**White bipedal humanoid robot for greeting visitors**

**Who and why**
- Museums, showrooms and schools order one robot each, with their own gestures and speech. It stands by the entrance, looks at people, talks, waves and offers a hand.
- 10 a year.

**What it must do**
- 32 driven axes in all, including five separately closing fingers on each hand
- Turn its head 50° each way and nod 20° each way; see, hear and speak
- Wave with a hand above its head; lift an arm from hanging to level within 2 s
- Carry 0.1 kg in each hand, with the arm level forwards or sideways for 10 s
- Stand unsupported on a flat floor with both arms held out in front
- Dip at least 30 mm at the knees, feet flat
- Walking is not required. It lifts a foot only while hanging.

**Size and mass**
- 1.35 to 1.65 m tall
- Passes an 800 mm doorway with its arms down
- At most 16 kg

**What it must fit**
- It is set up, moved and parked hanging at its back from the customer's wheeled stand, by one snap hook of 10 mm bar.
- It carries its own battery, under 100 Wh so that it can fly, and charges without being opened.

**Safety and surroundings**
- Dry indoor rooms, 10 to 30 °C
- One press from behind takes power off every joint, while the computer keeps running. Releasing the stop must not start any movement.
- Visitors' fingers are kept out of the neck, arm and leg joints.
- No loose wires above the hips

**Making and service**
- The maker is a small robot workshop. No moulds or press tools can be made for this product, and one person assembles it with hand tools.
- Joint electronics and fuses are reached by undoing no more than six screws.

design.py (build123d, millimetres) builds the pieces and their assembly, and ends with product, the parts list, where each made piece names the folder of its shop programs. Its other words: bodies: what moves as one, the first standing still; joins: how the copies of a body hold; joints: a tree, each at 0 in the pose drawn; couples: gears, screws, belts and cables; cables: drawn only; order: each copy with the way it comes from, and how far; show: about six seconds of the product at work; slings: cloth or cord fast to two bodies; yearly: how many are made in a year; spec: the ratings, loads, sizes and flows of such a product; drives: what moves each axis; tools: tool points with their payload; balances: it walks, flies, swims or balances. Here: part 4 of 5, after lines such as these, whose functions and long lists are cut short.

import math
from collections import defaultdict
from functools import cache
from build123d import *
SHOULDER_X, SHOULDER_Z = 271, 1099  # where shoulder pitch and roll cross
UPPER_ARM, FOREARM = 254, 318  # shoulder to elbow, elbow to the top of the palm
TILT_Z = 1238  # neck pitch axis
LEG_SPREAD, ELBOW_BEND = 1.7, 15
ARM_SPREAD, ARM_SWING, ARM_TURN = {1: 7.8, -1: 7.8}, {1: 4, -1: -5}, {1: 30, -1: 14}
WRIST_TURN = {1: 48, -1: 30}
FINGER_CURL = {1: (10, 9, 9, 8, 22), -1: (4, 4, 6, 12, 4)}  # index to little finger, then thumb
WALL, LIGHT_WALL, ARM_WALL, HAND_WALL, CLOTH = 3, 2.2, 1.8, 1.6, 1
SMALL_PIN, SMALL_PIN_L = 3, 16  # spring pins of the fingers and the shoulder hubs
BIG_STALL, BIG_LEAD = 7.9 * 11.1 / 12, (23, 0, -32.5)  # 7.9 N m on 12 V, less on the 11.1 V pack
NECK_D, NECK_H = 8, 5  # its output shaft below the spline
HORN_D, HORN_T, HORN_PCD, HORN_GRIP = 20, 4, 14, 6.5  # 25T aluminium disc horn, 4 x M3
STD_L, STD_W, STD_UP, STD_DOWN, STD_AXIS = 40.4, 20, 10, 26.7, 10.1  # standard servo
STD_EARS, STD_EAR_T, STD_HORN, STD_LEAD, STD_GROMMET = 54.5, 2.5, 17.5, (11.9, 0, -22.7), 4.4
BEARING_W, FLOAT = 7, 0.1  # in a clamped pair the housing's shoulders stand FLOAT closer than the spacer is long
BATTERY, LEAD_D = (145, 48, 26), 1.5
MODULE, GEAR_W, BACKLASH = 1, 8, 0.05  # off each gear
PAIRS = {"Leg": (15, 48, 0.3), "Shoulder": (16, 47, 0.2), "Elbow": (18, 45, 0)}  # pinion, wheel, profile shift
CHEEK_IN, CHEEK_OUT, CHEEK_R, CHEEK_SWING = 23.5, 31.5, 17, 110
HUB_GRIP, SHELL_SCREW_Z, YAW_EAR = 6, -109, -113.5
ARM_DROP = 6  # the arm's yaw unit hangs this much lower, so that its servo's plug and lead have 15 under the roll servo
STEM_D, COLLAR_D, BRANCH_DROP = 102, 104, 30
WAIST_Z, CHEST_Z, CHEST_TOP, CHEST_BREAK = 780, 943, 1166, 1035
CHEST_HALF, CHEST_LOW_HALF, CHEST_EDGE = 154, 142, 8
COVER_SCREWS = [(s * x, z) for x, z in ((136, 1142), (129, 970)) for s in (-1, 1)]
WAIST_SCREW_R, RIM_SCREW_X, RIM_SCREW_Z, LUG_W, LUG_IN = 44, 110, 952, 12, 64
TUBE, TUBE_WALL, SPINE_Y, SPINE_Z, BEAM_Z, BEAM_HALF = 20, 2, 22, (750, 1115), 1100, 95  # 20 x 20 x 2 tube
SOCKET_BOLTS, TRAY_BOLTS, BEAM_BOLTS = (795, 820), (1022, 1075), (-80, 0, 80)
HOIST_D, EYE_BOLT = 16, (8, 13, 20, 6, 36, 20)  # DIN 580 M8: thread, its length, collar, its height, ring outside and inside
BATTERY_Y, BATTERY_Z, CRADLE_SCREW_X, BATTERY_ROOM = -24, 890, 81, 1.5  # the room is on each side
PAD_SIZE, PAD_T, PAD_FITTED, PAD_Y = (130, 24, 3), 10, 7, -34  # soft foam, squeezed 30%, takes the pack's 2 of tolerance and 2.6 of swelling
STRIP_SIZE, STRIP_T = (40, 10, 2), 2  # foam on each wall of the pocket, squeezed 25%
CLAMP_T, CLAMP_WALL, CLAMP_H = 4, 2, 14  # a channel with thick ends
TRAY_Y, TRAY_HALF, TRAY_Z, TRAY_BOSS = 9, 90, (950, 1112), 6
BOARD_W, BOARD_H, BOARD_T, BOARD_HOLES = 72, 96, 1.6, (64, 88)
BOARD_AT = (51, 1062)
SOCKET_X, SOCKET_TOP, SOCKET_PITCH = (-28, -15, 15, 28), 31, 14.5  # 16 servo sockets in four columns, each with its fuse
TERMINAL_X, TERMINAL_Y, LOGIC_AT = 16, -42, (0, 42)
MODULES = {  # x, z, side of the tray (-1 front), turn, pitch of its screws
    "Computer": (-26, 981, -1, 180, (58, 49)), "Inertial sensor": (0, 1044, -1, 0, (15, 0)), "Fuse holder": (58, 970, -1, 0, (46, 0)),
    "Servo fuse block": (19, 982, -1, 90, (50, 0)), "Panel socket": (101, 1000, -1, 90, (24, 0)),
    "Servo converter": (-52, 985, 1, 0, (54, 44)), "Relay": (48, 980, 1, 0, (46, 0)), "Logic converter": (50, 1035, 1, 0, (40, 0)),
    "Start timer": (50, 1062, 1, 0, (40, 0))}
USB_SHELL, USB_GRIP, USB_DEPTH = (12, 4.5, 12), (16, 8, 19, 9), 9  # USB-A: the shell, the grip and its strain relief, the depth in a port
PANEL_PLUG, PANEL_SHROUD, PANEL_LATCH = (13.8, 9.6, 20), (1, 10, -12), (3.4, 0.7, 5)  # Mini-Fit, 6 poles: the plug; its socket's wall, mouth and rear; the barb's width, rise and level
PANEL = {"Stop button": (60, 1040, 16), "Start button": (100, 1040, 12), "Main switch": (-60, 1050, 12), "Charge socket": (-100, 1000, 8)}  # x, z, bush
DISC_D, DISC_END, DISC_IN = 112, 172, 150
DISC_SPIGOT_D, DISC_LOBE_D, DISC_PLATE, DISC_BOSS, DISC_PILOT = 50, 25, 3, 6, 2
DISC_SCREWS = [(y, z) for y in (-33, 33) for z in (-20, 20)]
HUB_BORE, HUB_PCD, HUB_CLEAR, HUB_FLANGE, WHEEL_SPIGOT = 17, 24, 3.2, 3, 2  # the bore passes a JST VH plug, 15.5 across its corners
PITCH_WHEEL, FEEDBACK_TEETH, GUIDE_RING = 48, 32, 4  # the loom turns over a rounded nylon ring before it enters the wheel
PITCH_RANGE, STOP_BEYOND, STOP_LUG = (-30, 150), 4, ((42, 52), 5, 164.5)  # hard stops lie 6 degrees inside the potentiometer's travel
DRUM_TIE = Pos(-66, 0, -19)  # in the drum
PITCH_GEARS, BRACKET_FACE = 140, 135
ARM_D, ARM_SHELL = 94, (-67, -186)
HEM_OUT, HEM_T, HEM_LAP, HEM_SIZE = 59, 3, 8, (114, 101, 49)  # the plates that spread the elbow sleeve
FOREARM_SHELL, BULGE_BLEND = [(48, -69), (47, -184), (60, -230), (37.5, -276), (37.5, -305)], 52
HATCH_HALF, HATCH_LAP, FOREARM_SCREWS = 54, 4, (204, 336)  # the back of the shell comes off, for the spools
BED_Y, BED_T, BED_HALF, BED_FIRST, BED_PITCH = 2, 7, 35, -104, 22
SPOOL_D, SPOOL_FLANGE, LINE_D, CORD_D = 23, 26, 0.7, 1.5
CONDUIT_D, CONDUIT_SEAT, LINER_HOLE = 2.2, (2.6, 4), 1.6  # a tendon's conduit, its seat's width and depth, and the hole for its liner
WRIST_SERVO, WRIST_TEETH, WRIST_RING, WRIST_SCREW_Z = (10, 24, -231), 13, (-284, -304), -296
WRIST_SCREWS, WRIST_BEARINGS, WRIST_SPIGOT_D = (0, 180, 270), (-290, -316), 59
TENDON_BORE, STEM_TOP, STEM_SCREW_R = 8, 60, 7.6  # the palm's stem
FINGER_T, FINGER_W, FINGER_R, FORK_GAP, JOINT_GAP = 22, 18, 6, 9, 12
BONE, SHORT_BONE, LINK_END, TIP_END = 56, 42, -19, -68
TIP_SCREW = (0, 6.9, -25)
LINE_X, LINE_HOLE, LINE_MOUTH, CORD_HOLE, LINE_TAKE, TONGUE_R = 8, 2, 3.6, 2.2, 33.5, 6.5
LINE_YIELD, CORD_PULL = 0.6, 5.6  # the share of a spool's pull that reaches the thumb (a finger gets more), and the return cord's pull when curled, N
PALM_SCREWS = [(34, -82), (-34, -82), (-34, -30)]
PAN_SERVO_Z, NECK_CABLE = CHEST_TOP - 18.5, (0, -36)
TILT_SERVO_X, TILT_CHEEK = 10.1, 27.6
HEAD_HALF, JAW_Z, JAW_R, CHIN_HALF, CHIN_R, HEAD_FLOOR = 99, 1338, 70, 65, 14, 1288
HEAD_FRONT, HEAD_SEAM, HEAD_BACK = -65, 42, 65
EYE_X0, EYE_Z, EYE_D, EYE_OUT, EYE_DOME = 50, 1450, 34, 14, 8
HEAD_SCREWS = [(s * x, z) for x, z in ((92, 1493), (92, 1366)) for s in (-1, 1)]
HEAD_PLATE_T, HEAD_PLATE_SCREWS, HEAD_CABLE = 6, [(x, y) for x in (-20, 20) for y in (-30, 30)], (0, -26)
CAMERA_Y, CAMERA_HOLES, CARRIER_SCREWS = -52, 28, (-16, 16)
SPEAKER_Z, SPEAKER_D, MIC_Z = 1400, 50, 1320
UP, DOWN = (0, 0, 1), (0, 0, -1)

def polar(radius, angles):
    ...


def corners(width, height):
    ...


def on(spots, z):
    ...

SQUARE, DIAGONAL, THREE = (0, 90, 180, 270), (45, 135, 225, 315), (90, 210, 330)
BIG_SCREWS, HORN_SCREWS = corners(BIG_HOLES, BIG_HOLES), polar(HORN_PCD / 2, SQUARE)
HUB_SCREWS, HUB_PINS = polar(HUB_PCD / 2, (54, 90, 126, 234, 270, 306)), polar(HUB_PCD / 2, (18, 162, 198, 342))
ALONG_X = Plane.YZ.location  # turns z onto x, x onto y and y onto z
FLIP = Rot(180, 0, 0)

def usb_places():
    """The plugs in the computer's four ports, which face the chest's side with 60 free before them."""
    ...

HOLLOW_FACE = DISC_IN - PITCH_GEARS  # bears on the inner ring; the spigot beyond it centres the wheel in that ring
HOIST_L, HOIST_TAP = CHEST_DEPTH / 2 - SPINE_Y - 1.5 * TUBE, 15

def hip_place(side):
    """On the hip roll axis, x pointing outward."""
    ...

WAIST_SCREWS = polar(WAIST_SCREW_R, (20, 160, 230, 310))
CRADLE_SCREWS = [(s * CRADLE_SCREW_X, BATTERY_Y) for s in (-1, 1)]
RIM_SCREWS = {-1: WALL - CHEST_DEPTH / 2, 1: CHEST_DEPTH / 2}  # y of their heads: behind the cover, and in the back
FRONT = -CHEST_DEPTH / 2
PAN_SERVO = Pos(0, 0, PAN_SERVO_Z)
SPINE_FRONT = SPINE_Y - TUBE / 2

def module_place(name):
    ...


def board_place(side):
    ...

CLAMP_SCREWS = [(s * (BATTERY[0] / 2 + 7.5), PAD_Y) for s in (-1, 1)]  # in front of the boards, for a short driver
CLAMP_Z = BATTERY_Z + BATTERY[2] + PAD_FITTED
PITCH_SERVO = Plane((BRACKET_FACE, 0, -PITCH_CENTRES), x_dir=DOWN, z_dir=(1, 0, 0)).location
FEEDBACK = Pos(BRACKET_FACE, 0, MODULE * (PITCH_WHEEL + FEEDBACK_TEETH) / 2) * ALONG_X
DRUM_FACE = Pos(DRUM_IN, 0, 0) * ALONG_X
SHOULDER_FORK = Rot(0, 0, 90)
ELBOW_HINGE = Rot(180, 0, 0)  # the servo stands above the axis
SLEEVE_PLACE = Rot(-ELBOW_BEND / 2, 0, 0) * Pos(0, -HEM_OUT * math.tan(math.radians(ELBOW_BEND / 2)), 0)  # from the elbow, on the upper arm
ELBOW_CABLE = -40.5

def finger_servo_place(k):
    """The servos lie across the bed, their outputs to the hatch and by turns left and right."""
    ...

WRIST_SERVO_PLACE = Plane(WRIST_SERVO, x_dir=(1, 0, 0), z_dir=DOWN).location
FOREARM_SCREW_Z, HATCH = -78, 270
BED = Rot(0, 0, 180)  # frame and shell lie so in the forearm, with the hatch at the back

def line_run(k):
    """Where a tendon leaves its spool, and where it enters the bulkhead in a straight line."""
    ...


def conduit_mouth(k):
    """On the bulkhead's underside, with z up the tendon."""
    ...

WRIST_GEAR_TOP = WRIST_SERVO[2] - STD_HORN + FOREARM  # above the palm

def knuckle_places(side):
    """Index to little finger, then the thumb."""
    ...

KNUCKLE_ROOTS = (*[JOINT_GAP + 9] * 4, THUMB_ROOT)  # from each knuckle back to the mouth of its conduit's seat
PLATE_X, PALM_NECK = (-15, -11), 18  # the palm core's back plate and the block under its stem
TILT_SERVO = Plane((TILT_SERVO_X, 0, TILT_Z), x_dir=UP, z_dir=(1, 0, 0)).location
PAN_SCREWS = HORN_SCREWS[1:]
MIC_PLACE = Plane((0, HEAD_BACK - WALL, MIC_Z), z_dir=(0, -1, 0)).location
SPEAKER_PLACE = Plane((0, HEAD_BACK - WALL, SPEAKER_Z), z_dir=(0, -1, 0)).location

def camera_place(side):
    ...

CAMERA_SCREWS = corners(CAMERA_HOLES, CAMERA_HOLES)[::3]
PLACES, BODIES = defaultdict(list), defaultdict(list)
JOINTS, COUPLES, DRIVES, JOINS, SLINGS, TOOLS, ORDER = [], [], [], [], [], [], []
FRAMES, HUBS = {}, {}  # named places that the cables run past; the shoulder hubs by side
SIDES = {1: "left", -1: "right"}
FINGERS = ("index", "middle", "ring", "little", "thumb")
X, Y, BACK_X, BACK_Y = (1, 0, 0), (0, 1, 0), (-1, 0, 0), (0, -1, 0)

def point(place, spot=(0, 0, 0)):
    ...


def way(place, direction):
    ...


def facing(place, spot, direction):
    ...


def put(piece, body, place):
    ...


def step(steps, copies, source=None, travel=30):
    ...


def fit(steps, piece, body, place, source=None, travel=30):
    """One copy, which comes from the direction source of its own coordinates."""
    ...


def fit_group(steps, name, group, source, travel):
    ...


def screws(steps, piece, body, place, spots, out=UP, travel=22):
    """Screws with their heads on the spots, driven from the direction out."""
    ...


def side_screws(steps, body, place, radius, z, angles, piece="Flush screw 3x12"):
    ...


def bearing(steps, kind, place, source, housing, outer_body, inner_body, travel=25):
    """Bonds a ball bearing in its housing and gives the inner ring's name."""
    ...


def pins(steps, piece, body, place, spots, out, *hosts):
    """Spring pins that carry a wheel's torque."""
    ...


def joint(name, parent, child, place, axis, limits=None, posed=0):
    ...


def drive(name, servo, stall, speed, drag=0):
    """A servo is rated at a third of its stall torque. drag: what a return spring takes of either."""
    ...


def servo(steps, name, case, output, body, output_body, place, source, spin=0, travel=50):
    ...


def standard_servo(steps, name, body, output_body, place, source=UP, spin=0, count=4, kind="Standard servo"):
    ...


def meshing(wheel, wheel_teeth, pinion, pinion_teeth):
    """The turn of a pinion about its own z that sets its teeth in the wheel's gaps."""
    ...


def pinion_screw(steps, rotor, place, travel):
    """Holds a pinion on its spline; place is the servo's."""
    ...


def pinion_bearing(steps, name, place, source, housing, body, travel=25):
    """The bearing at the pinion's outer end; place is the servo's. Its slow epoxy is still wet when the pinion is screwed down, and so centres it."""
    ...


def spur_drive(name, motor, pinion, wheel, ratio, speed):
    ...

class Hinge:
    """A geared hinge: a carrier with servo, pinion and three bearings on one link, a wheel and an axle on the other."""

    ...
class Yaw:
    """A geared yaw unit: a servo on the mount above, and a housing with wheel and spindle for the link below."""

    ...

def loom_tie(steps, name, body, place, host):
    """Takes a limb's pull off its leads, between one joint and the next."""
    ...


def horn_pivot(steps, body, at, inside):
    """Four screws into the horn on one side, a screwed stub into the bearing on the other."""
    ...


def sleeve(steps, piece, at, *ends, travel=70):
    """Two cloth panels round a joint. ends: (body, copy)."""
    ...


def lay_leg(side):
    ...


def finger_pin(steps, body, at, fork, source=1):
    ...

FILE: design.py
def lay_hand(steps, side, forearm):
    """Palm, fingers and wrist bearing, built aside, strung, and plugged into the forearm with the tendons left long in their conduits. Gives the wrist gear."""
    n, hand_side, group = SIDES[side] + " ", SIDES[side].capitalize(), []
    body, palm = n + "hand", forearm * Pos(0, 0, -FOREARM) * Rot(0, 0, 90 + 90 * side + side * WRIST_TURN[side])
    core = fit(group, hand_side + " palm core", body, palm)
    fit(group, hand_side + " palm shell", body, palm, X, 70)
    for k, (finger, knuckle, curl) in enumerate(zip(FINGERS, knuckle_places(side), FINGER_CURL[side])):
        name, length, digit = n + finger, SHORT_BONE if finger == "little" else BONE, []
        first = palm * knuckle * Rot(0, -curl, 0)
        second = first * Pos(0, 0, -length) * Rot(0, -curl, 0)
        bone = fit(digit, "Short finger bone" if finger == "little" else "Finger bone", name, first)
        fit(digit, "Finger joint", name + " tip", second, DOWN)
        finger_pin(digit, name, second, bone)
        fit(digit, "Fingertip", name + " tip", second, DOWN)
        screws(digit, "Tapping screw 2.2x6.5", name + " tip", second, [TIP_SCREW], Y)
        fit_group(group, name, digit, way(first, DOWN), 30)
        joint(name, body, name, first, BACK_Y, (0, 80), curl)
        joint(name + " tip", name, name + " tip", second, BACK_Y, (0, 80), curl)
        COUPLES.append({"follows": name + " tip", "drive": name, "ratio": 1, "cable": True})  # one tendon bends both joints, about equally in free air
        FRAMES[name + " knuckle"], FRAMES[name + " bone"], FRAMES[name + " tip"] = (body, palm * knuckle), (name, first), (name + " tip", second)
    for k, source in ((1, side), (0, side), (2, -side), (3, -side), (4, -side)):  # the inner pins go through the outer knuckles
        finger_pin(group, body, palm * knuckle_places(side)[k], core, source)
    fit(group, hand_side + " hand cover", body, palm, BACK_X, 45)
    screws(group, "Tapping screw 2.9x16", body, palm, [(PLATE_X[0] - 4, side * y, z) for y, z in PALM_SCREWS], BACK_X, 55)
    journal = fit(group, "Wrist journal", body, palm * Pos(0, 0, 2), UP, 70)
    JOINS.append([journal, core, "glue"])
    wrist = []
    collar = fit(wrist, "Wrist collar", n + "forearm", forearm * BED)
    for z, source in zip(WRIST_BEARINGS, (UP, DOWN)):
        JOINS.append([bearing(wrist, "6805", forearm * Pos(0, 0, z), source, collar, n + "forearm", body), journal, "press"])
    fit_group(group, n + "wrist collar", wrist, way(palm, UP), 80)
    gear = fit(group, "Wrist gear", body, palm * Pos(0, 0, STEM_TOP), UP, 45)
    screws(group, "Tapping screw 2.9x16", body, palm, on(polar(STEM_SCREW_R, (0, 180)), WRIST_GEAR_TOP))
    fit_group(steps, body, group, way(forearm, DOWN), 90)
    side_screws(steps, n + "forearm", forearm * BED, FOREARM_SHELL[-1][0], WRIST_SCREW_Z, WRIST_SCREWS[:2], "Flush screw 3x16")
    joint(n + "wrist", n + "forearm", body, palm, (0, 0, side), (-90, 90), WRIST_TURN[side])
    TOOLS.append({"on": core, "at": point(palm, (40, 0, -100)), "payload_kg": 0.1})
    FRAMES[body] = (body, palm)
    return gear


def lay_forearm(steps, side, forearm, elbow):
    n, body, bed = SIDES[side] + " ", SIDES[side] + " forearm", forearm * BED
    frame = fit(steps, "Forearm frame", body, bed)
    elbow.fit_wheel(steps, frame)
    motors = [standard_servo(steps, n + finger, body, f"{n}{finger} spool", bed * finger_servo_place(k), count=2) for k, finger in enumerate(FINGERS)]
    ratio = math.degrees(LINE_TAKE / (SPOOL_D / 2)) / 80
    pull = LINE_YIELD * 1000 / (SPOOL_D / 2)  # N at the knuckle, with 1 N m at the spool
    spools = [(f"{n}{finger} spool", bed * finger_servo_place(k) * Pos(0, 0, STD_HORN)) for k, finger in enumerate(FINGERS)]
    for k, (finger, motor, (spool, at)) in enumerate(zip(FINGERS, motors, spools)):
        fit(steps, "Spool", spool, at, UP)
        screws(steps, "Button screw M3x10", spool, at, on(HORN_SCREWS[:1], HORN_GRIP))
        joint(spool, body, spool, at, (0, 0, 2 * (k % 2) - 1))
        COUPLES.append({"follows": spool, "drive": n + finger, "ratio": round(ratio, 3), "cable": True})
        drive(n + finger, motor, pull * LINE_X / 1000, 80, CORD_PULL * LINE_X / 1000)
    at, rotor = bed * WRIST_SERVO_PLACE, n + "wrist pinion"
    gear_place = forearm * Rot(0, 0, 90 + 90 * side + side * WRIST_TURN[side])
    spin = meshing(gear_place, WRIST_TEETH, at, WRIST_TEETH)
    motor = standard_servo(steps, n + "wrist", body, rotor, at, spin=spin)
    steps[-2] = {"put": motor, "path": [[(STD_DOWN + 1) * v for v in way(at, UP)], [60 * v for v in way(bed, Y)]]}
    at *= Rot(0, 0, spin) * Pos(0, 0, STD_HORN)
    pinion = fit(steps, "Wrist pinion", rotor, at, UP, 20)
    screws(steps, "Button screw M3x10", rotor, at, on(HORN_SCREWS[::2], HORN_GRIP), travel=15)
    fit(steps, "Forearm shell", body, bed, DOWN, 250)
    side_screws(steps, body, bed, FOREARM_SHELL[0][0], FOREARM_SCREW_Z, FOREARM_SCREWS)
    gear = lay_hand(steps, side, forearm)
    for spool, place in spools:  # through the open hatch each conduit is seated, and its tendon drawn taut and clamped
        fit(steps, "Washer M3", spool, place * Pos(*HORN_SCREWS[2], HORN_GRIP), UP, 45)
        screws(steps, "Button screw M3x10", spool, place, on(HORN_SCREWS[2:3], HORN_GRIP + 0.5), travel=55)
    fit(steps, "Forearm hatch", body, bed, BACK_Y, 50)
    side_screws(steps, body, bed, FOREARM_SHELL[0][0], FOREARM_SCREW_Z, [HATCH])
    side_screws(steps, body, bed, FOREARM_SHELL[-1][0], WRIST_SCREW_Z, [HATCH], "Flush screw 3x16")
    joint(rotor, body, rotor, at, UP)
    COUPLES.append({"follows": rotor, "drive": n + "wrist", "ratio": side, "between": [pinion, gear]})
    drive(n + "wrist", motor, 0.95, 120)
    FRAMES[n + "bed"] = (body, bed)
    return frame


def shoulder_places(side):
    """The pitch axis on the middle plane, x outward, before and after the arm's swing."""
    fixed = Rot(0, 0, 90 - 90 * side) * Pos(0, 0, SHOULDER_Z)
    return fixed, fixed * Rot(-side * ARM_SWING[side], 0, 0)


def lay_shoulder_drive(steps, side):
    n, (fixed, turned_), group = SIDES[side] + " ", shoulder_places(side), []
    name, body = n + "shoulder pitch", n + "shoulder"
    disc = fit(group, SIDES[side].capitalize() + " shoulder disc", "torso", fixed * ALONG_X)
    rings = [bearing(group, "6806", fixed * ALONG_X * Pos(0, 0, DISC_IN), DOWN, disc, "torso", body)]
    fit(group, "Shoulder spacer", body, fixed * ALONG_X * Pos(0, 0, DISC_IN + BEARING_W), UP)
    rings.append(bearing(group, "6806", fixed * ALONG_X * Pos(0, 0, DISC_END - BEARING_W), UP, disc, "torso", body))
    hub = fit(group, "Shoulder hub", body, turned_ * ALONG_X * Pos(0, 0, DISC_END + HUB_FLANGE) * FLIP, DOWN)
    JOINS.extend([ring, hub, "press"] for ring in rings)
    wheel_place = turned_ * ALONG_X * Pos(0, 0, PITCH_GEARS)
    rotor, servo_place, bench = name + " pinion", fixed * PITCH_SERVO, []
    phase = meshing(wheel_place, PITCH_WHEEL, servo_place, PAIRS["Shoulder"][0])
    pinion = fit(bench, "Shoulder pinion", rotor, servo_place * Rot(0, 0, phase) * Pos(0, 0, NECK_H))
    JOINS.append([pinion_bearing(bench, name, servo_place, UP, disc, "torso"), pinion, "press"])  # on the bench, by its inner ring, flush with the journal's end
    fit_group(group, rotor, bench, way(servo_place, DOWN), 25)  # before the wheel, whose teeth the bearing cannot pass
    wheel = fit(group, "Hollow wheel", body, wheel_place, DOWN)
    pins(group, "Spring pin", body, wheel_place, on(HUB_PINS, HOLLOW_FACE + WHEEL_SPIGOT - SMALL_PIN_L / 2), DOWN, wheel, hub)
    screws(group, "Button screw M3x20", body, wheel_place, on(HUB_SCREWS, 0), DOWN, 30)
    fit_group(steps, n + "shoulder disc", group, way(fixed, X), 40)
    group, sensor = [], n + "shoulder feedback"
    fit(group, "Shoulder bracket", "torso", fixed)
    motor = servo(group, name, "Endless servo", "Endless servo spline", "torso", rotor, servo_place, DOWN, phase)
    screws(group, "Countersunk screw M3x8", "torso", servo_place, on(BIG_SCREWS, 4), travel=30)
    at = fixed * FEEDBACK * Rot(0, 0, 90 - 90 * side)
    spin = Rot(0, 0, meshing(wheel_place, PITCH_WHEEL, at, FEEDBACK_TEETH))
    step(group, [put("Potentiometer", "torso", at), shaft := put("Potentiometer shaft", sensor, at * spin)], way(at, DOWN))
    fit(group, "Potentiometer nut", "torso", at * Pos(0, 0, 2), UP)
    gear = fit(group, "Feedback gear", sensor, at * spin * Pos(0, 0, PITCH_GEARS - BRACKET_FACE), UP)
    JOINS.append([gear, shaft, "glue"])
    steps.extend([{"group": n + "shoulder drive", "steps": group}, {"put": [f"@{n}shoulder drive"], "path": [way(fixed, (-60, 0, 0)), [0, 0, -30], [0, -140, 0]]}])
    screws(steps, "Tapping screw 3.5x16", "torso", fixed * ALONG_X, on(DISC_SCREWS, CHEST_HALF + DISC_BOSS), travel=35)
    pinion_screw(steps, rotor, servo_place, 35)  # from outside, through the disc
    joint(rotor, "torso", rotor, servo_place, UP)
    joint(name, "torso", body, fixed * Pos(SHOULDER_X, 0, 0), (-side, 0, 0), PITCH_RANGE, ARM_SWING[side])
    joint(sensor, "torso", sensor, at, UP)
    spur_drive(name, motor, pinion, wheel, side * PITCH_WHEEL / PAIRS["Shoulder"][0], 60)
    COUPLES.append({"follows": sensor, "drive": name, "ratio": side * PITCH_WHEEL / FEEDBACK_TEETH, "between": [gear, wheel]})
    HUBS[side] = hub
    FRAMES[name], FRAMES[sensor] = ("torso", fixed), ("torso", at)


def lay_arm(side):
    n, arm, group = SIDES[side] + " ", [], []
    drum = shoulder_places(side)[1] * Pos(SHOULDER_X, 0, 0)
    upper = drum * Rot(0, -ARM_SPREAD[side], 0) * SHOULDER_FORK
    lower = upper * Rot(0, 0, -side * (90 + ARM_TURN[side]))  # +x toward the robot's left
    elbow = lower * Pos(0, 0, -UPPER_ARM)
    forearm = elbow * Rot(-ELBOW_BEND, 0, 0)
    roll = Hinge(n + "shoulder roll", "Shoulder", (n + "upper arm", upper), (n + "shoulder", drum * SHOULDER_FORK), False, -1, (0, 90), ARM_SPREAD[side], 60)
    yaw = Yaw(n + "arm yaw", (n + "upper arm", upper * Pos(0, 0, -ARM_DROP)), (n + "elbow", lower * Pos(0, 0, -ARM_DROP)), -side, (-60, 60), ARM_TURN[side], 90)
    bend = Hinge(n + "elbow", "Elbow", (n + "elbow", elbow * ELBOW_HINGE), (n + "forearm", forearm * ELBOW_HINGE), True, -1, (0, CHEEK_SWING), ELBOW_BEND, 90)
    FRAMES[n + "drum"], FRAMES[n + "elbow axis"] = (n + "shoulder", drum), (n + "elbow", elbow)

    cap = fit(ORDER, "Shoulder drum", n + "shoulder", drum, X)
    screws(ORDER, "Button screw M3x16", n + "shoulder", drum * DRUM_FACE, on(HUB_SCREWS, HUB_GRIP))
    pins(ORDER, "Spring pin", n + "shoulder", drum * DRUM_FACE, on(HUB_PINS, HUB_GRIP), UP, cap, HUBS[side])
    roll.fit_wheel(ORDER, cap)

    mount = fit(arm, "Arm mount", n + "upper arm", yaw.at)
    yaw.fit_servo(arm)
    roll.fit_carrier(arm)
    fit(arm, "Upper arm shell", n + "upper arm", upper, DOWN, 60)
    side_screws(arm, n + "upper arm", yaw.at, ARM_D / 2, SHELL_SCREW_Z, (90, 270))
    yaw.fit_housing(arm)
    frame = yaw.fit_link(arm, "Elbow frame", 60)
    bend.fit_carrier(arm)
    fork = lay_forearm(group, side, forearm, bend)
    fit_group(arm, n + "forearm", group, way(forearm, DOWN), 60)
    bend.fit_axle(arm)
    sleeve(arm, "Elbow sleeve", elbow * SLEEVE_PLACE, (n + "elbow", frame), (n + "forearm", fork))

    fit_group(ORDER, n + "arm", arm, way(upper, DOWN), 90)  # its leads go through the hub one by one, plugs on, the three large ones first
    roll.fit_axle(ORDER)
    loom_tie(ORDER, n + "drum tie", n + "shoulder", drum * DRUM_TIE, cap)
    sleeve(ORDER, "Shoulder sleeve", drum * Rot(0, -ARM_SPREAD[side], 0), (n + "upper arm", mount), (n + "shoulder", cap))


def bolt(steps, piece, head, out, grip=0):
    """An M5 screw from the direction out, with a lock nut beyond the grip."""
    screws(steps, piece, "torso", Location(), [head], out, 55)
    if grip:
        fit(steps, "Lock nut M5", "torso", facing(Location(), tuple(Vector(head) - Vector(out) * grip), tuple(-Vector(out))), UP, 15)


def inserts(steps, piece, body, host, spots, out):
    JOINS.extend([name, host, "press"] for name in screws(steps, piece, body, Location(), spots, out, 12))  # knurled and melted in

def lay_torso():
    here = Location()
    fit(ORDER, "Spine", "torso", Pos(0, SPINE_Y, 0), UP, 90)
    group = []
    core = fit(group, "Spine core", "torso", Pos(0, SPINE_Y, 0))
    inserts(group, "Insert M5", "torso", core, [(0, SPINE_FRONT + TUBE_WALL + 0.1, z) for z in TRAY_BOLTS], BACK_Y)
    fit_group(ORDER, "spine core", group, UP, 110)
    for z in SOCKET_BOLTS:
        bolt(ORDER, "Button screw M5x35", (-TUBE / 2 - 4, SPINE_Y, z), BACK_X, TUBE + 8)
    fit(ORDER, "Abdomen", "torso", here, UP, 350)
    screws(ORDER, "Tapping screw 3.5x13", "torso", here, on(WAIST_SCREWS, WAIST_Z + 4))
    group = []
    cradle = fit(group, "Battery cradle", "torso", here)
    for (u, v), size in zip(polar(1, SQUARE), 2 * BATTERY[:2]):
        reach = size / 2 + BATTERY_ROOM
        wall = Plane((reach * u, BATTERY_Y + reach * v, BATTERY_Z + STRIP_SIZE[1] / 2 + 1), x_dir=(-v, u, 0), z_dir=(-u, -v, 0)).location
        JOINS.append([fit(group, "Battery strip", "torso", wall, UP, 10), cradle, "glue"])
    fit_group(ORDER, "battery cradle", group, UP, 70)
    screws(ORDER, "Tapping screw 3.5x13", "torso", here, on(CRADLE_SCREWS, BATTERY_Z + 1), travel=70)
    fit(ORDER, "Battery", "torso", Pos(0, BATTERY_Y, BATTERY_Z), UP, 70)
    group, at = [], Pos(0, PAD_Y, CLAMP_Z)
    JOINS.append([fit(group, "Battery clamp", "torso", at), fit(group, "Battery pad", "torso", at * Pos(0, 0, -PAD_T), DOWN), "glue"])
    fit_group(ORDER, "battery clamp", group, UP, 40)
    screws(ORDER, "Tapping screw 3.5x13", "torso", here, on(CLAMP_SCREWS, CLAMP_Z + CLAMP_T))

    group = []
    fit(group, "Board tray", "torso", here)
    for piece, at, pitch in [("Servo board", board_place(side), BOARD_HOLES) for side in (1, -1)] + [(name, module_place(name), m[-1]) for name, m in MODULES.items()]:
        fit(group, piece, "torso", at, UP)
        screws(group, "Tapping screw 2.2x6.5", "torso", at, on(corners(*pitch), BOARD_T))
    fit_group(ORDER, "board tray", group, BACK_Y, 60)
    for z in TRAY_BOLTS:
        bolt(ORDER, "Button screw M5x16", (0, TRAY_Y, z), BACK_Y)

    group, beam_y = [], SPINE_Y + TUBE
    chest = fit(group, "Chest", "torso", here)
    inserts(group, "Insert M3", "torso", chest, [(x, FRONT + WALL, z) for x, z in COVER_SCREWS], BACK_Y)
    inserts(group, "Insert M5", "torso", chest, [(x, beam_y + TUBE / 2, BEAM_Z) for x in BEAM_BOLTS[::2]], BACK_Y)
    for name, (x, z, _) in PANEL.items():
        at = facing(here, (x, -FRONT, z), Y)
        fit(group, name, "torso", at, UP, 35)
        fit(group, name + " nut", "torso", at * Pos(0, 0, -WALL) * FLIP, UP)
    for side in SIDES:
        lay_shoulder_drive(group, side)
    beam = []
    fit(beam, "Shoulder beam", "torso", Pos(0, beam_y, BEAM_Z))
    fit(beam, "Beam core", "torso", Pos(0, beam_y, BEAM_Z) * Rot(0, 90, 0), UP, 190)
    fit_group(group, "shoulder beam", beam, BACK_Y, 150)
    for x in BEAM_BOLTS[::2]:
        bolt(group, "Button screw M5x30", (x, beam_y - TUBE / 2, BEAM_Z), BACK_Y)
    motor = standard_servo(group, "neck yaw", "torso", "neck", PAN_SERVO, DOWN)
    ring = bearing(group, "6806", Pos(0, 0, CHEST_TOP), UP, chest, "torso", "neck")
    fit_group(ORDER, "chest", group, UP, 200)  # its four controls are wired on the bench, to a pigtail that hangs free until the chest is down
    JOINS.append([fit(ORDER, "Panel plug", "torso", module_place("Panel socket"), UP, 100), "Panel socket-1", "snap"])
    for s, head in RIM_SCREWS.items():
        screws(ORDER, "Flush screw 3x12", "torso", here, [(x, head, RIM_SCREW_Z) for x in (-RIM_SCREW_X, RIM_SCREW_X)], (0, s, 0))
    hoist = Plane((0, beam_y + TUBE / 2, BEAM_Z), x_dir=UP, z_dir=Y).location  # the tether's load goes straight into spine and beam
    fit(ORDER, "Hoist post", "torso", hoist, UP, 40)
    bolt(ORDER, "Button screw M5x50", (0, SPINE_FRONT, BEAM_Z), BACK_Y)
    fit(ORDER, "Eye bolt", "torso", hoist * Pos(0, 0, HOIST_L), UP)
    joint("neck yaw", "torso", "neck", PAN_SERVO, UP, (-60, 60))
    drive("neck yaw", motor, 1, 90)
    return chest, ring


def lay_head(chest, ring):
    here, axis, group = Location(), Pos(0, 0, TILT_Z), []
    stem = []
    fork = fit(stem, "Neck fork", "neck", here)
    journal = fit(stem, "Neck journal", "neck", Pos(0, 0, CHEST_TOP + BEARING_W) * FLIP, UP)
    JOINS.extend([[journal, fork, "glue"], [ring, journal, "press"]])
    fit_group(ORDER, "neck fork", stem, UP, 30)
    screws(ORDER, "Button screw M3x10", "neck", PAN_SERVO, on(PAN_SCREWS, STD_HORN + HORN_GRIP), travel=90)
    bearing(ORDER, "608", facing(axis, (1 - TILT_CHEEK, 0, 0), X), DOWN, fork, "neck", "head")
    motor = standard_servo(ORDER, "neck pitch", "neck", "head", TILT_SERVO, kind="Neck servo")
    face = fit(group, "Face shell", "head", here)
    inserts(group, "Insert M3", "head", face, [(x, HEAD_SEAM, z) for x, z in HEAD_SCREWS], Y)
    bracket = fit(group, "Head bracket", "head", axis, DOWN)
    screws(group, "Tapping screw 3.5x13", "head", here, on(HEAD_PLATE_SCREWS, HEAD_FLOOR - HEAD_PLATE_T), DOWN)
    eyes = []
    fit(eyes, "Camera carrier", "head", here)
    for side in SIDES:
        JOINS.append([fit(group, "Eye barrel", "head", facing(here, (side * EYE_X0, HEAD_FRONT + WALL, EYE_Z), BACK_Y), DOWN, 120), face, "glue"])
        fit(eyes, "Camera", "head", camera_place(side), UP)
        screws(eyes, "Tapping screw 2.2x6.5", "head", camera_place(side), on(CAMERA_SCREWS, BOARD_T))
    fit_group(group, "cameras", eyes, Y, 130)
    screws(group, "Tapping screw 2.9x9.5", "head", here, [(x, CAMERA_Y + 7, EYE_Z) for x in CARRIER_SCREWS], Y)
    lid = []
    back = fit(lid, "Head back", "head", here)
    JOINS.extend([fit(lid, piece, "head", at, UP), back, "glue"] for piece, at in (("Speaker", SPEAKER_PLACE), ("Microphone", MIC_PLACE)))
    fit_group(group, "head back", lid, Y, 30)
    screws(group, "Button screw M3x10", "head", here, [(x, HEAD_SEAM + 6, z) for x, z in HEAD_SCREWS], Y, 35)
    fit_group(ORDER, "head", group, UP, 60)
    horn_pivot(ORDER, "head", axis, TILT_CHEEK)
    joint("neck pitch", "neck", "head", axis, X, (-25, 25))
    drive("neck pitch", motor, 2, 60)
    sleeve(ORDER, "Neck sleeve", here, ("torso", chest), ("head", bracket))


fit(ORDER, "Pelvis", "torso", Location())
for robot_side in SIDES:
    lay_leg(robot_side)
neck_seat = lay_torso()
for robot_side in SIDES:
    lay_arm(robot_side)
lay_head(*neck_seat)
for usb_port in usb_places():
    ORDER.append({"put": [usb_plug := put("USB plug", "torso", module_place("Computer") * usb_port)], "path": [[-14, 0, 0], [0, -35, 0], [25, 0, 25], [0, -70, 0]]})
    JOINS.append([usb_plug, "Computer-1", "press"])  # the port's springs grip it
fit(ORDER, "Chest cover", "torso", Location(), BACK_Y)
screws(ORDER, "Countersunk screw M3x8", "torso", Location(), [(x, FRONT, z) for x, z in COVER_SCREWS], BACK_Y)

# ================================================================ cables and cords; only the loops over the hips show
# Battery, 11.1 V 5 Ah, 125 A, with a 120 A protection board, on 10 mm2 to a fuse holder behind the chest cover: 100 A for the servos, 5 A for the logic,
#   3 A for the charge socket. Every return ends on the holder's minus bus. All servos stalled together draw 99 A; a third of that is rated.
# The battery's gauge tells the computer volts, amps and charge, so that it lowers the arms and calls for the tether long before the pack cuts out.
# 12 V servo rail, 83 A: relay, 10 mm2 to the servo fuse block, and from a 40 A fuse 6 mm2 to each servo board. There each of the nine large servos
#   (4.6 A at stall) has a slow 5 A fuse of its own.
# 6 V servo rail, 30 A: from the block's 25 A fuse 2.5 mm2 to the servo converter, which limits its current, and 2.5 mm2 to each board. There the wrist,
#   five finger servos and one neck servo (2 and 2.5 A at stall) each have a slow 2.5 A fuse.
# 5 V logic rail, 5 A: main switch, logic converter, computer. It stays on in a stop. The computer's USB feeds cameras, speaker and microphone,
#   and its I2C bus reaches the gauge, the inertial sensor and the PWM chip of each board, which has its own 3.3 V regulator.
#   The bus is pulled up by the computer's 1.8k; in a stop a bleeder holds each board's 3.3 V rail under the 0.2 V at which its chip resets.
# The start timer closes when the start button has been held for 4 s, then feeds itself through a diode, and drops out at each stop.
# Relay coil, 12 V 0.25 A: main switch, stop button (normally closed), start timer, relay, minus bus. The stop button so cuts both servo rails, and the robot goes limp:
#   it is set up, moved and parked on a tether, by the eye bolt in its back. The PWM chips wake with their outputs off; the servos are started one by one.
# Each servo has its driver inside, and a lead to a keyed socket of its side's board: 10 A sockets for the large servos, 3 A for the others.
# A limb's leads run unbroken from servo to board, and are tied to a saddle on the hip link or in the shoulder drum.
# Main switch, stop button, start button and charge socket reach the tray by a six-core pigtail with a latching plug.
# The two endless servos of the shoulder pitch read a potentiometer that is geared to the joint. There are no brakes and no fans.
# A servo's lead is a flat ribbon of three 0.5 mm2 cores with a plug at the servo, drawn as one strand of its thickness
# The looms run in braided sleeving and are tied to the tray; the sleeving, those ties and the small plugs aren't drawn
CABLES = []
SOCKETS = {  # the servo board's keyed sockets
    "arm": [(SOCKET_X[1], SOCKET_TOP - k * SOCKET_PITCH) for k in range(4)],
    "leg": [(SOCKET_X[0], SOCKET_TOP - k * SOCKET_PITCH) for k in range(5)],
    "small": [(SOCKET_X[2 + k // 4], SOCKET_TOP - k % 4 * SOCKET_PITCH) for k in range(7)]}
LEAD_COLOURS = ("#eeeeea plastic", "#b0283c plastic", "#eeeeea plastic")


def past(frame, *spots):
    """Points in a named place's coordinates, each with the body that carries it."""
    body, place = FRAMES[frame] if isinstance(frame, str) else frame
    return [(body, Vector(point(place, spot))) for spot in spots]


def cable(d, finish, points):
    CABLES.append({"d": d, "finish": finish, "through": [[body, [round(v, 2) for v in spot]] for body, spot in points]})


def strands(trunk, count, radius):
    """A loom's wires, side by side round its middle line."""
    spots, across, wires = [spot for _, spot in trunk], Vector(0.3, 1, 0.2), [[] for _ in range(count)]
    for k, (body, spot) in enumerate(trunk):
        along = ((spots[min(k + 1, len(spots) - 1)] - spot) + (spot - spots[max(k - 1, 0)])).normalized()
        across = (across - along * across.dot(along)).normalized()
        for wire, (u, v) in zip(wires, polar(radius, [360 * i / count for i in range(count)])):
            wire.append((body, spot + across * u + along.cross(across) * v))
    return wires


TORSO, HEAD = ("torso", Location()), ("head", Location())


def from_socket(side, rail, k):
    x, y = SOCKETS[rail][k]
    return past(("torso", board_place(side)), (x, y, BOARD_T + (7 if rail == "small" else 11)), (x, y, 20))


def to_large(name, *approach):
    """The end of a large servo's lead, on the back of its case."""
    x, y, z = BIG_LEAD
    return past(name + " servo", *approach, (x, y, z - 0.8))


def to_standard(name, *approach):
    x, y, z = STD_LEAD
    return past(name + " servo", *approach, (x + 0.8, y, z))


def lay_leg_loom(side):
    n, front = SIDES[side] + " ", -side
    branch, thigh = ("torso", hip_place(side) * Rot(0, BRANCH_DROP, 0)), (n + "thigh", FRAMES[n + "lower thigh"][1])
    to_hip = past(TORSO, (side * 76, -32, 1020), (side * 90, -40, 978), (side * 94, -32, 940), (side * 96, 2, 905), (side * 80, 6, 876), (side * 45, -4, 842), (side * 18, -15, 805),
                  (side * 16, -18, 760), (side * 14, -26, 715)) + past(branch, (-80, front * 33, 0), (-58, front * 35, 0))
    to_thigh = past(branch, (-46, front * 37, 8), (-33, front * 35, 20), (-21, front * 31, 25)) + past(n + "hip tie", (-side * 5, 0, 0), (side * 5, 0, 0))
    to_thigh += past(n + "hip link", (34, front * 25, 21.5), (46, front * 19, 24), (56, front * 3, 33)) + past(thigh, (side * 19, 19, 27), (side * 22, 29, 6), (side * 20, 33, -18))
    to_knee = (past(thigh, (side * 11, 39.5, -52), (side * 5, 38.5, -78), (0, 35, -102), (0, 34, -126)) + past(n + "lower thigh", (0, 34, -142), (4, 32, -175), (-18, 26, -235), (-29, 25, -274), (-29, 25, -292))
               + past(n + "knee", (-28, 25, -5), (-27.5, 14, -35), (-28, 5, -55)))
    to_ankle = past(n + "knee", (-31, 0, -70), (-31, 0, -140), (-29, 0, -205), (-29, 0, -219))
    wires = strands(to_hip + to_thigh + to_knee + to_ankle, 5, 1.6)
    roll = to_large(n + "hip roll", (22, 0, -39)) if side > 0 else to_large(n + "hip roll", (23, -25, 14), (22, -31, -4), (22, -31, -25), (23, -26, -37), (23, -8, -37))
    cable(LEAD_D, LEAD_COLOURS[0], from_socket(side, "leg", 0) + wires[0][:len(to_hip) - (side > 0)] + roll)
    top, knee = len(to_hip + to_thigh), len(to_hip + to_thigh + to_knee)
    ends = [(top - 1, past(n + "hip pitch", (-14, front * 22, -2), (-22.8, front * 18.3, -3.5), (-25.3, front * 13, -11)) + to_large(n + "hip pitch", (12, front * 3, -36.5), (20, 0, -37))),
            (top, past(thigh, (side * 6, 33, -44), (-side * 5, 21, -57), (-side * 7, 8, -62)) + to_large(n + "thigh yaw")),
            (knee - 1, to_large(n + "knee", (19, 4, -37))), (None, to_large(n + "ankle", (25, 0, -37)))]
    for k, (leave, end) in enumerate(ends, 1):
        cable(LEAD_D, LEAD_COLOURS[k % 3], from_socket(side, "leg", k) + wires[k][:leave] + end)


def lay_arm_loom(side):
    n = SIDES[side] + " "
    sleeve_ = FRAMES[n + "elbow axis"][1] * SLEEVE_PLACE
    to_arm = past(TORSO, (side * 84, -24, SHOULDER_Z - 2), (side * 108, -5, SHOULDER_Z), (side * 128, 0, SHOULDER_Z))
    to_arm += past(n + "drum", (-125, 0, 0), (-104, 0, 0), (-90, 0, -1), (-82, 0, -11)) + past(n + "drum tie", (-8, 0, 0.3), (8, 0, 0.3))
    to_arm += past(n + "drum", (-45, 0, -8), (-39, 0, 12), (-33, 0, 27), (-25, 0, 27), (-22, 0, 18)) + past(n + "shoulder roll", (0, 21.5, 0), (-10, 25.5, -20), (-24, 24.5, -37), (-31, 10, -48))
    to_elbow = past(n + "shoulder roll", (-33.5, 0, -66), (-34.5, 0, -86), (-34.5, 0, -110), (-34, 0, -140)) + past(n + "elbow axis", (-26, -side * 24, 100), (-37, -side * 7, 82))
    to_elbow += past((n + "elbow", sleeve_), (ELBOW_CABLE, 0, HEM_OUT + 8), (ELBOW_CABLE, 0, HEM_OUT - 14))
    to_bed = past((n + "elbow", sleeve_), (-43, 10, 0)) + past((n + "forearm", sleeve_), (ELBOW_CABLE, 0, 12 - HEM_OUT), (ELBOW_CABLE, 0, -HEM_OUT - 4)) + past(n + "bed", (40, 9, -79), (33, 22, -92))
    to_wrist = past(n + "bed", *[(30, 26, BED_FIRST - k * BED_PITCH + 2) for k in range(4)])
    wires = strands(to_arm + to_elbow + to_bed + to_wrist, 9, 2.3)
    top, elbow, bed = len(to_arm), len(to_arm + to_elbow), len(to_arm + to_elbow + to_bed)
    across = lambda z: past(n + "bed", (22, 33, z + 9), (0, 35, z + 5), (-21, 33.5, z + 1))
    ends = [("arm", 1, top, to_large(n + "shoulder roll")), ("arm", 2, top, past(n + "shoulder roll", (-28, 3, -58), (-19, 0, -61), (-4, 0, -61), (1, 0, -62.5), (2.5, 0, -66)) + to_large(n + "arm yaw")),
            ("arm", 3, elbow, to_large(n + "elbow", (13, 0, -44), (20, 0, -38)))]
    for k, finger in enumerate(FINGERS):
        crossing = [] if k % 2 else across(BED_FIRST - k * BED_PITCH)
        ends.append(("small", k, bed + k, crossing + to_standard(n + finger, *([] if k % 2 else [(17, 0, -27)]))))
    ends.append(("small", 5, None, past(n + "bed", (30, 26, -194)) + to_standard(n + "wrist", (18, 0, -27))))
    for k, (wire, (rail, number, leave, end)) in enumerate(zip(wires, ends)):
        cable(LEAD_D, LEAD_COLOURS[k % 3], from_socket(side, rail, number) + wire[:leave] + end)
    cable(LEAD_D, LEAD_COLOURS[1], from_socket(side, "arm", 0) + past(TORSO, (side * 84, -30, 1070), (side * 95, -14, 1046)) + to_large(n + "shoulder pitch"))
    cable(LEAD_D, LEAD_COLOURS[0], past(n + "shoulder feedback", (11, 0, -4.8), (16, 0, -12)) + past(TORSO, (side * 110, 22, 1122), (side * 98, 22, 1080), (side * 96, 10, 1052)) + to_large(n + "shoulder pitch"))


def sweep_between(body, start, end, reaches, count):
    """Points of a smooth bend, which leaves one place and meets another, each time along its -z."""
    a, b = start.position, end.position
    bend = Edge.make_bezier(a, Vector(point(start, (0, 0, -reaches[0]))), Vector(point(end, (0, 0, reaches[1]))), b)
    return [(body, bend.position_at(k / count)) for k in range(count + 1)]


def lay_tendons(side):
    """A braided polyethylene line from each spool closes its finger. From the bulkhead to the knuckle it runs in a close-wound steel conduit with a PTFE liner.
    An elastic cord along the back, stretched by 30% to 2.8 N (58% and 5.6 N when curled), opens the finger."""
    n, bed = SIDES[side] + " ", FRAMES[SIDES[side] + " bed"][1]
    for k, (finger, root, (u, v)) in enumerate(zip(FINGERS, KNUCKLE_ROOTS, polar(0.9 * CONDUIT_D, (126, 54, 198, 342, 270)))):
        name, thumb, mouth = n + finger, finger == "thumb", bed * conduit_mouth(k)
        knuckle = FRAMES[name + " knuckle"][1] * Pos(LINE_X, 0, root)
        conduit = past((n + "forearm", mouth), (0, 0, CONDUIT_SEAT[1] - 0.1))
        conduit += sweep_between(n + "forearm", mouth, bed * Pos(u, v, WRIST_GEAR_TOP - FOREARM), (14, 14), 7) + past((n + "hand", bed), (u, v, STEM_TOP - FOREARM - 10))
        conduit += sweep_between(n + "hand", bed * Pos(u, v, -PALM_NECK - FOREARM), knuckle, (27, 23) if thumb else (20, 20), 8)
        conduit += past((n + "hand", knuckle), (0, 0, 0.1 - CONDUIT_SEAT[1]))
        cable(CONDUIT_D, "stainless steel", conduit)
        rim, eye = line_run(k)
        line = past((name + " spool", bed), tuple(rim)) + past(n + "bed", tuple(rim + (eye - rim).normalized()), tuple(eye)) + conduit[1:-1]
        length = SHORT_BONE if finger == "little" else BONE
        wrap = lambda x: [(-TONGUE_R - CORD_D / 2 - 0.3, 0, 0)] * (x < 0)
        through = lambda x: (past(name + " knuckle", (x, 0, JOINT_GAP + 4), (x, 0, JOINT_GAP - 1))
                             + past(name + " bone", *wrap(x), *[(x, 0, h) for h in (1 - JOINT_GAP, -JOINT_GAP - 5, JOINT_GAP + 5 - length, JOINT_GAP - 1 - length)])
                             + past(name + " tip", *wrap(x), (x, 0, 1 - JOINT_GAP), (x, 0, LINK_END + 2), (x, 0, LINK_END - 2)))
        cable(LINE_D, "#d8d8d0 plastic", line + through(LINE_X))
        cable(CORD_D, "black rubber", past(name + " knuckle", (-LINE_X, 0, root + (3 if thumb else 1))) + through(-LINE_X))


def lay_trunk_cables():
    red, black, grey, pack_end = "red plastic", "black plastic", "grey plastic", BATTERY[0] / 2 + 0.5
    terminal = lambda side, x: past(("torso", board_place(side)), (x, TERMINAL_Y - 4, 22), (x, TERMINAL_Y, 11))
    wire = lambda d, finish, *spots, then=(): cable(d, finish, past(TORSO, *spots) + list(then))
    header = lambda x: past(("torso", module_place("Computer")), (x, 24.5, 20), (x, 24.5, 10.8))
    wire(6, red, (pack_end, -8, 909), (88, -8, 912), (100, -8, 930), (98, -8, 950), (88, -7, 958), (75.5, -7, 959))  # battery to the fuses
    wire(6, black, (pack_end, -20, 909), (92, -20, 912), (111, -18, 934), (109, -12, 966), (94, -7, 978), (75.5, -7, 979))  # battery to the minus bus
    wire(6, red, (40.5, -7, 959), (33, -7, 953), (32, 0, 942), (33, 20, 936), (34, 44, 943), (37, 61, 958), (42, 59, 972), (42, 48.2, 975))  # 100 A fuse to relay
    wire(6, red, (54, 48.2, 972), (55, 60, 965), (46, 58, 938), (24, 36, 927), (18, 10, 932), (18, -8, 944), (19, -9, 960.5))  # relay to the servo fuse block
    wire(5, red, (30, -9, 997), (35, -15, 997), (35, -24, 1005), then=terminal(1, -TERMINAL_X - 3.6))  # 40 A fuse to board
    wire(5, red, (8, -9, 985), (0, -17, 987), (-30, -26, 996), (-62, -30, 1004), then=terminal(-1, -TERMINAL_X - 3.6))  # 40 A fuse to the other board
    for side in SIDES:
        x = side * BOARD_AT[0]
        wire(5, black, (51 - side * 4, -6, 987.6), *([(45, -10, 997), (42, -24, 1004)] if side > 0 else [(54, -11, 996), (44, -36, 994), (-30, -38, 992), (-58, -32, 1002)]), then=terminal(side, 3.6 - TERMINAL_X))  # its return
        wire(5, grey, (-78, 32.6, 985), (-86, 42, 968), (-70, 30, 938), (x * 0.5 - 25, -8, 936), (x + 16, -32, 960), (x + 16, -32, 998), then=terminal(side, TERMINAL_X))  # 6 V, two cores
        wire(2.5, grey, (x, -5.6, BOARD_AT[1] + LOGIC_AT[1]), (x, -16, 1106), (side * 26, -24, 1108), (side * 7, -22, 1080), (side * 3 - 10, -30, 1016), (side * 3 - 14, -30, 972), then=header(-12 - 3 * side))  # I2C
    wire(3.5, red, (8, -9, 973), (2, -14, 971), (4, -18, 955), (-4, -6, 942), (-18, 16, 940), (-15, 46, 960), (-16, 46, 984), (-26, 32.2, 989))  # 25 A fuse to the servo converter
    wire(3.5, black, (62, -6, 952.4), (59, -7, 941), (40, -12, 930), (-14, -2, 931), (-26, 22, 935), (-22, 46, 958), (-24, 44, 976), (-26, 32.2, 981))  # its return
    socket = lambda x, y: past(("torso", module_place("Panel socket")), (x, y, PANEL_SHROUD[2] - 9), (x, y, PANEL_SHROUD[2] - 0.6))
    wire(2, red, (75.5, -7, 969), (92, -4, 969), (98, 12, 972), (99, 27, 984), then=socket(-4.2, 2.1))  # 5 A fuse to the panel socket
    wire(2, red, (37, 30.6, 1040), (44, 40, 1046), (76, 42, 1044), (93, 34, 1010), then=socket(0, 2.1))  # from there, switched, to the logic converter
    wire(2, black, (62, 30.6, 1041), (72, 39, 1038), (92, 26, 1031), (96, 6, 1024), (90, -8, 1008), (75, -7, 997), (71, -6, 987.6))  # its return
    wire(3, grey, (63.5, 30.6, 1067), (74, 39, 1066), (96, 36, 1050), (104, 34, 1024), then=socket(4.2, 0))  # from stop and start button to the start timer, two cores
    wire(2, black, (64.5, 30.6, 1043), (67, 38, 1051), (63.5, 30.6, 1058))  # the timer's return, at the logic converter's
    wire(2, red, (36.5, 30.6, 1062), (29, 38, 1046), (26, 43, 1022), (38, 53, 1004), (50, 56, 996), (54, 48.4, 990))  # from the timer to the relay's coil
    wire(2, black, (60, 48.4, 985), (70, 54, 984), (91, 32, 978), (95, 8, 977), (91, -2, 984), (82, -8, 992), (68, -9, 995), (65, -8, 987.6))  # the coil's return
    wire(3, grey, (50, -6, 952.4), (53, -4, 942), (76, 6, 940), (102, 26, 956), (106, 31, 988), then=socket(-2.1, -2.1))  # 3 A fuse and minus bus to the panel socket, two cores
    pigtail = strands(past(("torso", module_place("Panel socket")), (0, 0, PANEL_SHROUD[0] + PANEL_PLUG[2] + 0.6), (0, 0, 31), (0, -8, 40), (0, -20, 35))
                      + past(TORSO, (125, -5, 1002), (118, 35, 1008), (94, 62, 1014)), 5, 2.2)
    for core, (d, finish, *spots) in zip(pigtail, [
            (2, red, (30, 68, 1016), (-34, 56, 1034), (-56, 47, 1045), (-60, 55.4, 1047)),  # to the main switch
            (2, red, (76, 48, 1024), (62, 43, 1036), (57, 51.4, 1038)),  # back from it, where it meets the stop button
            (2, red, (82, 52, 1026), (69, 44, 1037), (63, 51.4, 1040)),  # back from the stop button
            (3, grey, (30, 70, 1008), (-60, 66, 1012), (-92, 54, 1002), (-100, 58, 1000), (-100, 66.4, 1000))]):  # to the charge socket, two cores
        cable(d, finish, core + past(TORSO, *spots))
    cable(2, red, pigtail[4][:-1] + past(TORSO, (110, 45, 1024), (103, 49, 1037), (101.5, 57.4, 1038.5)))  # back from the start button
    wire(2, red, (62.5, 51.4, 1043), (71, 46, 1047), (90, 50, 1046), (98, 57.4, 1042))  # stop button to start button
    wire(2, red, (-58, 55.4, 1052), (-50, 47, 1054), (10, 48, 1054), (48, 44, 1046), (58, 51.4, 1043))  # main switch to stop button
    wire(3, grey, (62, 30.6, 1030), (72, 38, 1012), (82, 32, 962), (70, 16, 934), (44, -14, 938), (10, -26, 948), then=header(-23))  # 5 V to the computer's header, two cores
    wire(2, grey, (0, -5.2, 1054), (0, -14, 1052), (0, -26, 1030), (-5, -27, 1000), (-6, -26, 970), then=header(-19))  # inertial sensor
    wire(2, grey, (-pack_end, -14, 909), (-84, -14, 912), (-84, -16, 932), (-50, -24, 950), then=header(0))  # the battery's gauge
    x, y = NECK_CABLE
    neck = past(TORSO, (0, -40, 1060), (x, y - 2, 1130), (x, y, CHEST_TOP - 8), (x, y, CHEST_TOP + 12)) + past(("neck", Location()), (0, -30, 1210), (0, -27, 1245))
    neck += past(HEAD, (*HEAD_CABLE, HEAD_FLOOR - 10), (*HEAD_CABLE, HEAD_FLOOR + 10))
    ends = [[(s * 30, -22, 1380), (s * EYE_X0, -28, EYE_Z - 14), (s * EYE_X0, CAMERA_Y + 10, EYE_Z), (s * EYE_X0, CAMERA_Y + 1.5, EYE_Z)] for s in (-1, 1)]
    ends += [[(0, 0, 1350), (0, 28, SPEAKER_Z - 10), (0, HEAD_BACK - WALL - 18.5, SPEAKER_Z)], [(0, -6, MIC_Z - 8), (0, 30, MIC_Z), (0, HEAD_BACK - WALL - 6, MIC_Z)]]
    for k, (port, usb, end) in enumerate(zip(usb_places(), strands(neck, 4, 2.4), ends)):
        rear = -sum(USB_GRIP[2:])
        lead = past(("torso", module_place("Computer") * port), (0, 0, rear - 0.5), (0, 0, rear - 6))
        cable(2.5, black, lead + past(TORSO, (-126, -20 - 6 * (k % 2), 970 + 18 * (k // 2)), (-116, -44 - 3 * (k % 2), 996 + 6 * (k // 2)), (-60, -48, 1022 + 3 * k)) + usb + past(HEAD, *end))
    cable(LEAD_D, LEAD_COLOURS[1], from_socket(1, "small", 6) + past(TORSO, (50, -26, 1104), (26, -8, 1120)) + to_standard("neck yaw"))
    cable(LEAD_D, LEAD_COLOURS[1], from_socket(-1, "small", 6) + past(TORSO, (-12, -32, 1110), (-5.5, y, CHEST_TOP - 8), (-5.5, y, CHEST_TOP + 12))
          + past(("neck", Location()), (-9, -24, 1225), (-12, -16, 1249), (-13, -7, 1254)) + to_standard("neck pitch"))


for robot_side in SIDES:
    lay_leg_loom(robot_side)
    lay_arm_loom(robot_side)
    lay_tendons(robot_side)
lay_trunk_cables()


# ================================================================ the product
WHITE, BLACK, KNIT = "#f1f1ef plastic", "#1f242b plastic", "#0e1218 fabric"
PETG, NYLON, GEAR_STEEL = "PETG", "PA12", "alloy steel 42CrMo4"
LARGE_SERVO = "servo 43 x 32 x 32.5, aluminium case, steel gears, 280 deg, 12 V 5 A, 7.9 N m at stall"
ENDLESS_SERVO = "servo 43 x 32 x 32.5, aluminium case, steel gears, no end stops, for an outside potentiometer, 12 V 5 A, 7.9 N m at stall"
STANDARD_SERVO = "hobby servo standard 55 g, metal gears, 180 deg, 6 V 2 A, 1 N m, with 25T disc horn"
NECK_SERVO = "hobby servo standard 60 g, digital, 180 deg, 6 V 2.5 A, 2 N m, with 25T disc horn"
POTENTIOMETER = "potentiometer 16 mm, 5 kOhm, 300 deg, flatted 6 mm shaft"


def made(name, material, finish):
    return {name: {"folder": name.lower().replace(" ", "_"), "material": material, "finish": finish}}


def unit(name, finish, material, grams, threads=()):
    return {"bought": name, "finish": finish, "material": material, "grams": grams, **({"threads": threads} if threads else {})}


def tapped(d, spots, depth, pitch=0.5, male=False):
    return [{"male": male, "d": d, "pitch": pitch, "from": [x, y, z], "to": [x, y, z + depth]} for x, y, z in spots]


def copies(name, shape):
    return [place * shape for place in PLACES[name]]


PIECES = {
    **made("Pelvis", NYLON, BLACK),
    **made("Hip collar", PETG, BLACK),
    **made("Hip link", NYLON, WHITE),
    **made("Hinge carrier", NYLON, BLACK),
    **made("Hip carrier", NYLON, BLACK),
    **made("Arm carrier", NYLON, BLACK),
    **made("Thigh mount", NYLON, WHITE),
    **made("Arm mount", NYLON, BLACK),
    **made("Yaw housing", NYLON, BLACK),
    **made("Upper thigh", NYLON, WHITE),
    **made("Lower thigh", NYLON, WHITE),
    **made("Knee block", NYLON, BLACK),
    **made("Upper shin", NYLON, WHITE),
    **made("Lower shin", NYLON, WHITE),
    **made("Left foot", NYLON, BLACK),
    **made("Right foot", NYLON, BLACK),
    **made("Sole", "rubber", "black rubber"),
    **made("Spine", "aluminium 6063-T6", "aluminium"),
    **made("Shoulder beam", "aluminium 6063-T6", "aluminium"),
    **made("Spine core", NYLON, WHITE),
    **made("Beam core", NYLON, WHITE),
    **made("Abdomen", NYLON, WHITE),
    **made("Chest", NYLON, WHITE),
    **made("Chest cover", NYLON, WHITE),
    **made("Board tray", NYLON, WHITE),
    **made("Servo board", "FR4", "green plastic"),
    **made("Battery cradle", NYLON, WHITE),
    **made("Battery clamp", PETG, WHITE),
    **made("Battery pad", "foam", "dark grey foam"),
    **made("Battery strip", "foam", "dark grey foam"),
    **made("Left shoulder disc", NYLON, BLACK),
    **made("Right shoulder disc", NYLON, BLACK),
    **made("Shoulder bracket", NYLON, WHITE),
    **made("Feedback gear", NYLON, WHITE),
    **made("Shoulder drum", NYLON, WHITE),
    **made("Upper arm shell", PETG, WHITE),
    **made("Elbow frame", NYLON, WHITE),
    **made("Forearm frame", NYLON, WHITE),
    **made("Forearm shell", NYLON, WHITE),
    **made("Forearm hatch", NYLON, WHITE),
    **made("Spool", NYLON, WHITE),
    **made("Wrist pinion", NYLON, WHITE),
    **made("Wrist gear", NYLON, WHITE),
    **made("Wrist collar", NYLON, BLACK),
    **made("Left palm core", NYLON, BLACK),
    **made("Right palm core", NYLON, BLACK),
    **made("Left palm shell", NYLON, WHITE),
    **made("Right palm shell", NYLON, WHITE),
    **made("Left hand cover", NYLON, WHITE),
    **made("Right hand cover", NYLON, WHITE),
    **made("Finger bone", NYLON, WHITE),
    **made("Short finger bone", NYLON, WHITE),
    **made("Finger joint", NYLON, BLACK),
    **made("Fingertip", PETG, WHITE),
    **made("Neck fork", NYLON, BLACK),
    **made("Head bracket", NYLON, BLACK),
    **made("Face shell", NYLON, WHITE),
    **made("Head back", NYLON, WHITE),
    **made("Eye barrel", PETG, BLACK),
    **made("Camera carrier", PETG, BLACK),
    **made("Neck sleeve", "fabric", KNIT),
    **made("Shoulder sleeve", "fabric", KNIT),
    **made("Elbow sleeve", "fabric", KNIT),
    **made("Knee gusset", "fabric", KNIT),
    **made("Ankle gaiter", "fabric", KNIT),
    **made("Leg pinion", GEAR_STEEL, "steel"),
    **made("Leg wheel", GEAR_STEEL, "steel"),
    **made("Hip wheel", GEAR_STEEL, "steel"),
    **made("Elbow pinion", GEAR_STEEL, "steel"),
    **made("Elbow wheel", GEAR_STEEL, "steel"),
    **made("Yaw wheel", GEAR_STEEL, "steel"),
    **made("Shoulder pinion", GEAR_STEEL, "steel"),
    **made("Shoulder wheel", GEAR_STEEL, "steel"),
    **made("Hollow wheel", GEAR_STEEL, "steel"),
    **made("Yaw spindle", "aluminium 6061-T6", "aluminium"),
    **made("Shoulder hub", "aluminium 6061-T6", "aluminium"),
    **made("Yaw spacer", "aluminium 6061-T6", "aluminium"),
    **made("Shoulder spacer", "aluminium 6061-T6", "aluminium"),
    **made("Hinge spacer", "aluminium 6061-T6", "aluminium"),
    **made("Hip spacer", "aluminium 6061-T6", "aluminium"),
    **made("Hoist post", "aluminium 6061-T6", "aluminium"),
    **made("Hinge axle", GEAR_STEEL, "steel"),
    **made("Hip axle", GEAR_STEEL, "steel"),
    **made("Pivot stub", GEAR_STEEL, "steel"),
    **made("Wrist journal", "aluminium 6061-T6", "aluminium"),
    **made("Neck journal", "aluminium 6061-T6", "aluminium"),
    "Large servo": unit(LARGE_SERVO, "#b02a55 paint", "aluminium", 78, tapped(3, on(BIG_SCREWS, 0), -6)),
    "Large servo spline": unit(LARGE_SERVO, "steel", "stainless steel", 5, tapped(3, [(0, 0, NECK_H + GEAR_W - 0.2)], -9)),
    "Endless servo": unit(ENDLESS_SERVO, "#b02a55 paint", "aluminium", 78, tapped(3, on(BIG_SCREWS, 0), -6)),
    "Endless servo spline": unit(ENDLESS_SERVO, "steel", "stainless steel", 5, tapped(3, [(0, 0, NECK_H + GEAR_W - 0.2)], -9)),
    "Standard servo": unit(STANDARD_SERVO, "black plastic", "PA6-GF30", 53),

    "Standard servo horn": unit(STANDARD_SERVO, "aluminium", "aluminium", 4, tapped(3, on(HORN_SCREWS, STD_HORN), -HORN_T)),
    "Neck servo": unit(NECK_SERVO, "black plastic", "PA6-GF30", 58),
    "Neck servo horn": unit(NECK_SERVO, "aluminium", "aluminium", 4, tapped(3, on(HORN_SCREWS, STD_HORN), -HORN_T)),
    "Potentiometer": unit(POTENTIOMETER, "zinc steel", "steel", 6, tapped(7, [(0, 0, 0)], 4.5, 0.75, True)),
    "Potentiometer shaft": unit(POTENTIOMETER, "aluminium", "aluminium", 1),
    "Potentiometer nut": unit("panel nut M7 x 0.75", "zinc steel", "steel", 0.7, tapped(7, [(0, 0, 0)], 2, 0.75)),
    **{f"Bearing {kind} {ring} ring": {"bought": "BEARING " + kind} for kind in ("608", "6800", "6900", "6902", "6805") for ring in ("outer", "inner")},
    "Bearing 6806 outer ring": unit("ball bearing 6806-ZZ, 30 x 42 x 7, shielded", "ground steel", "bearing steel", 15),
    "Bearing 6806 inner ring": unit("ball bearing 6806-ZZ, 30 x 42 x 7, shielded", "ground steel", "bearing steel", 10),
    "Spring pin": unit("slotted spring pin ISO 13337 3 x 16, light duty, 3.5 kN", "oiled spring steel", "spring steel", 0.298),
    "Large washer M4": unit("large or penny washer ISO7093 M4, 12 x 1, zinc steel", "zinc steel", "mild steel", 0.77),
    "Large washer M5": unit("large or penny washer ISO7093 M5, 15 x 1.2, zinc steel", "zinc steel", "mild steel", 1.46),
    "Spring pin 4x12": unit("slotted spring pin ISO 8752 4 x 12, heavy duty, 11 kN", "oiled spring steel", "spring steel", 0.69),
    "Eye bolt": unit("lifting eye bolt DIN 580 M8, 140 kg", "zinc steel", "steel", 50, tapped(8, [(0, 0, 0)], -EYE_BOLT[1], 1.25, True)),
    "Cable tie": {**unit("cable tie 2.5 x 100, nylon, 80 N", "white plastic", "PA6", 0.15), "flexible": True},
    "Lock nut M4": {"bought": "ISO10511 M4"},
    "Button screw M3x8": {"bought": "ISO7380 M3x8"},
    "Button screw M3x10": {"bought": "ISO7380 M3x10"},
    "Button screw M3x16": {"bought": "ISO7380 M3x16"},
    "Button screw M3x20": {"bought": "ISO7380 M3x20"},
    "Button screw M4x12": {"bought": "ISO7380 M4x12"},
    "Button screw M5x12": {"bought": "ISO7380 M5x12"},
    "Button screw M5x16": {"bought": "ISO7380 M5x16"},
    "Button screw M5x30": {"bought": "ISO7380 M5x30"},
    "Button screw M5x35": {"bought": "ISO7380 M5x35"},
    "Button screw M5x50": {"bought": "ISO7380 M5x50"},
    "Countersunk screw M3x8": {"bought": "ISO10642 M3x8", "finish": "blackened steel"},
    "Countersunk screw M4x12": {"bought": "ISO10642 M4x12", "finish": "blackened steel"},
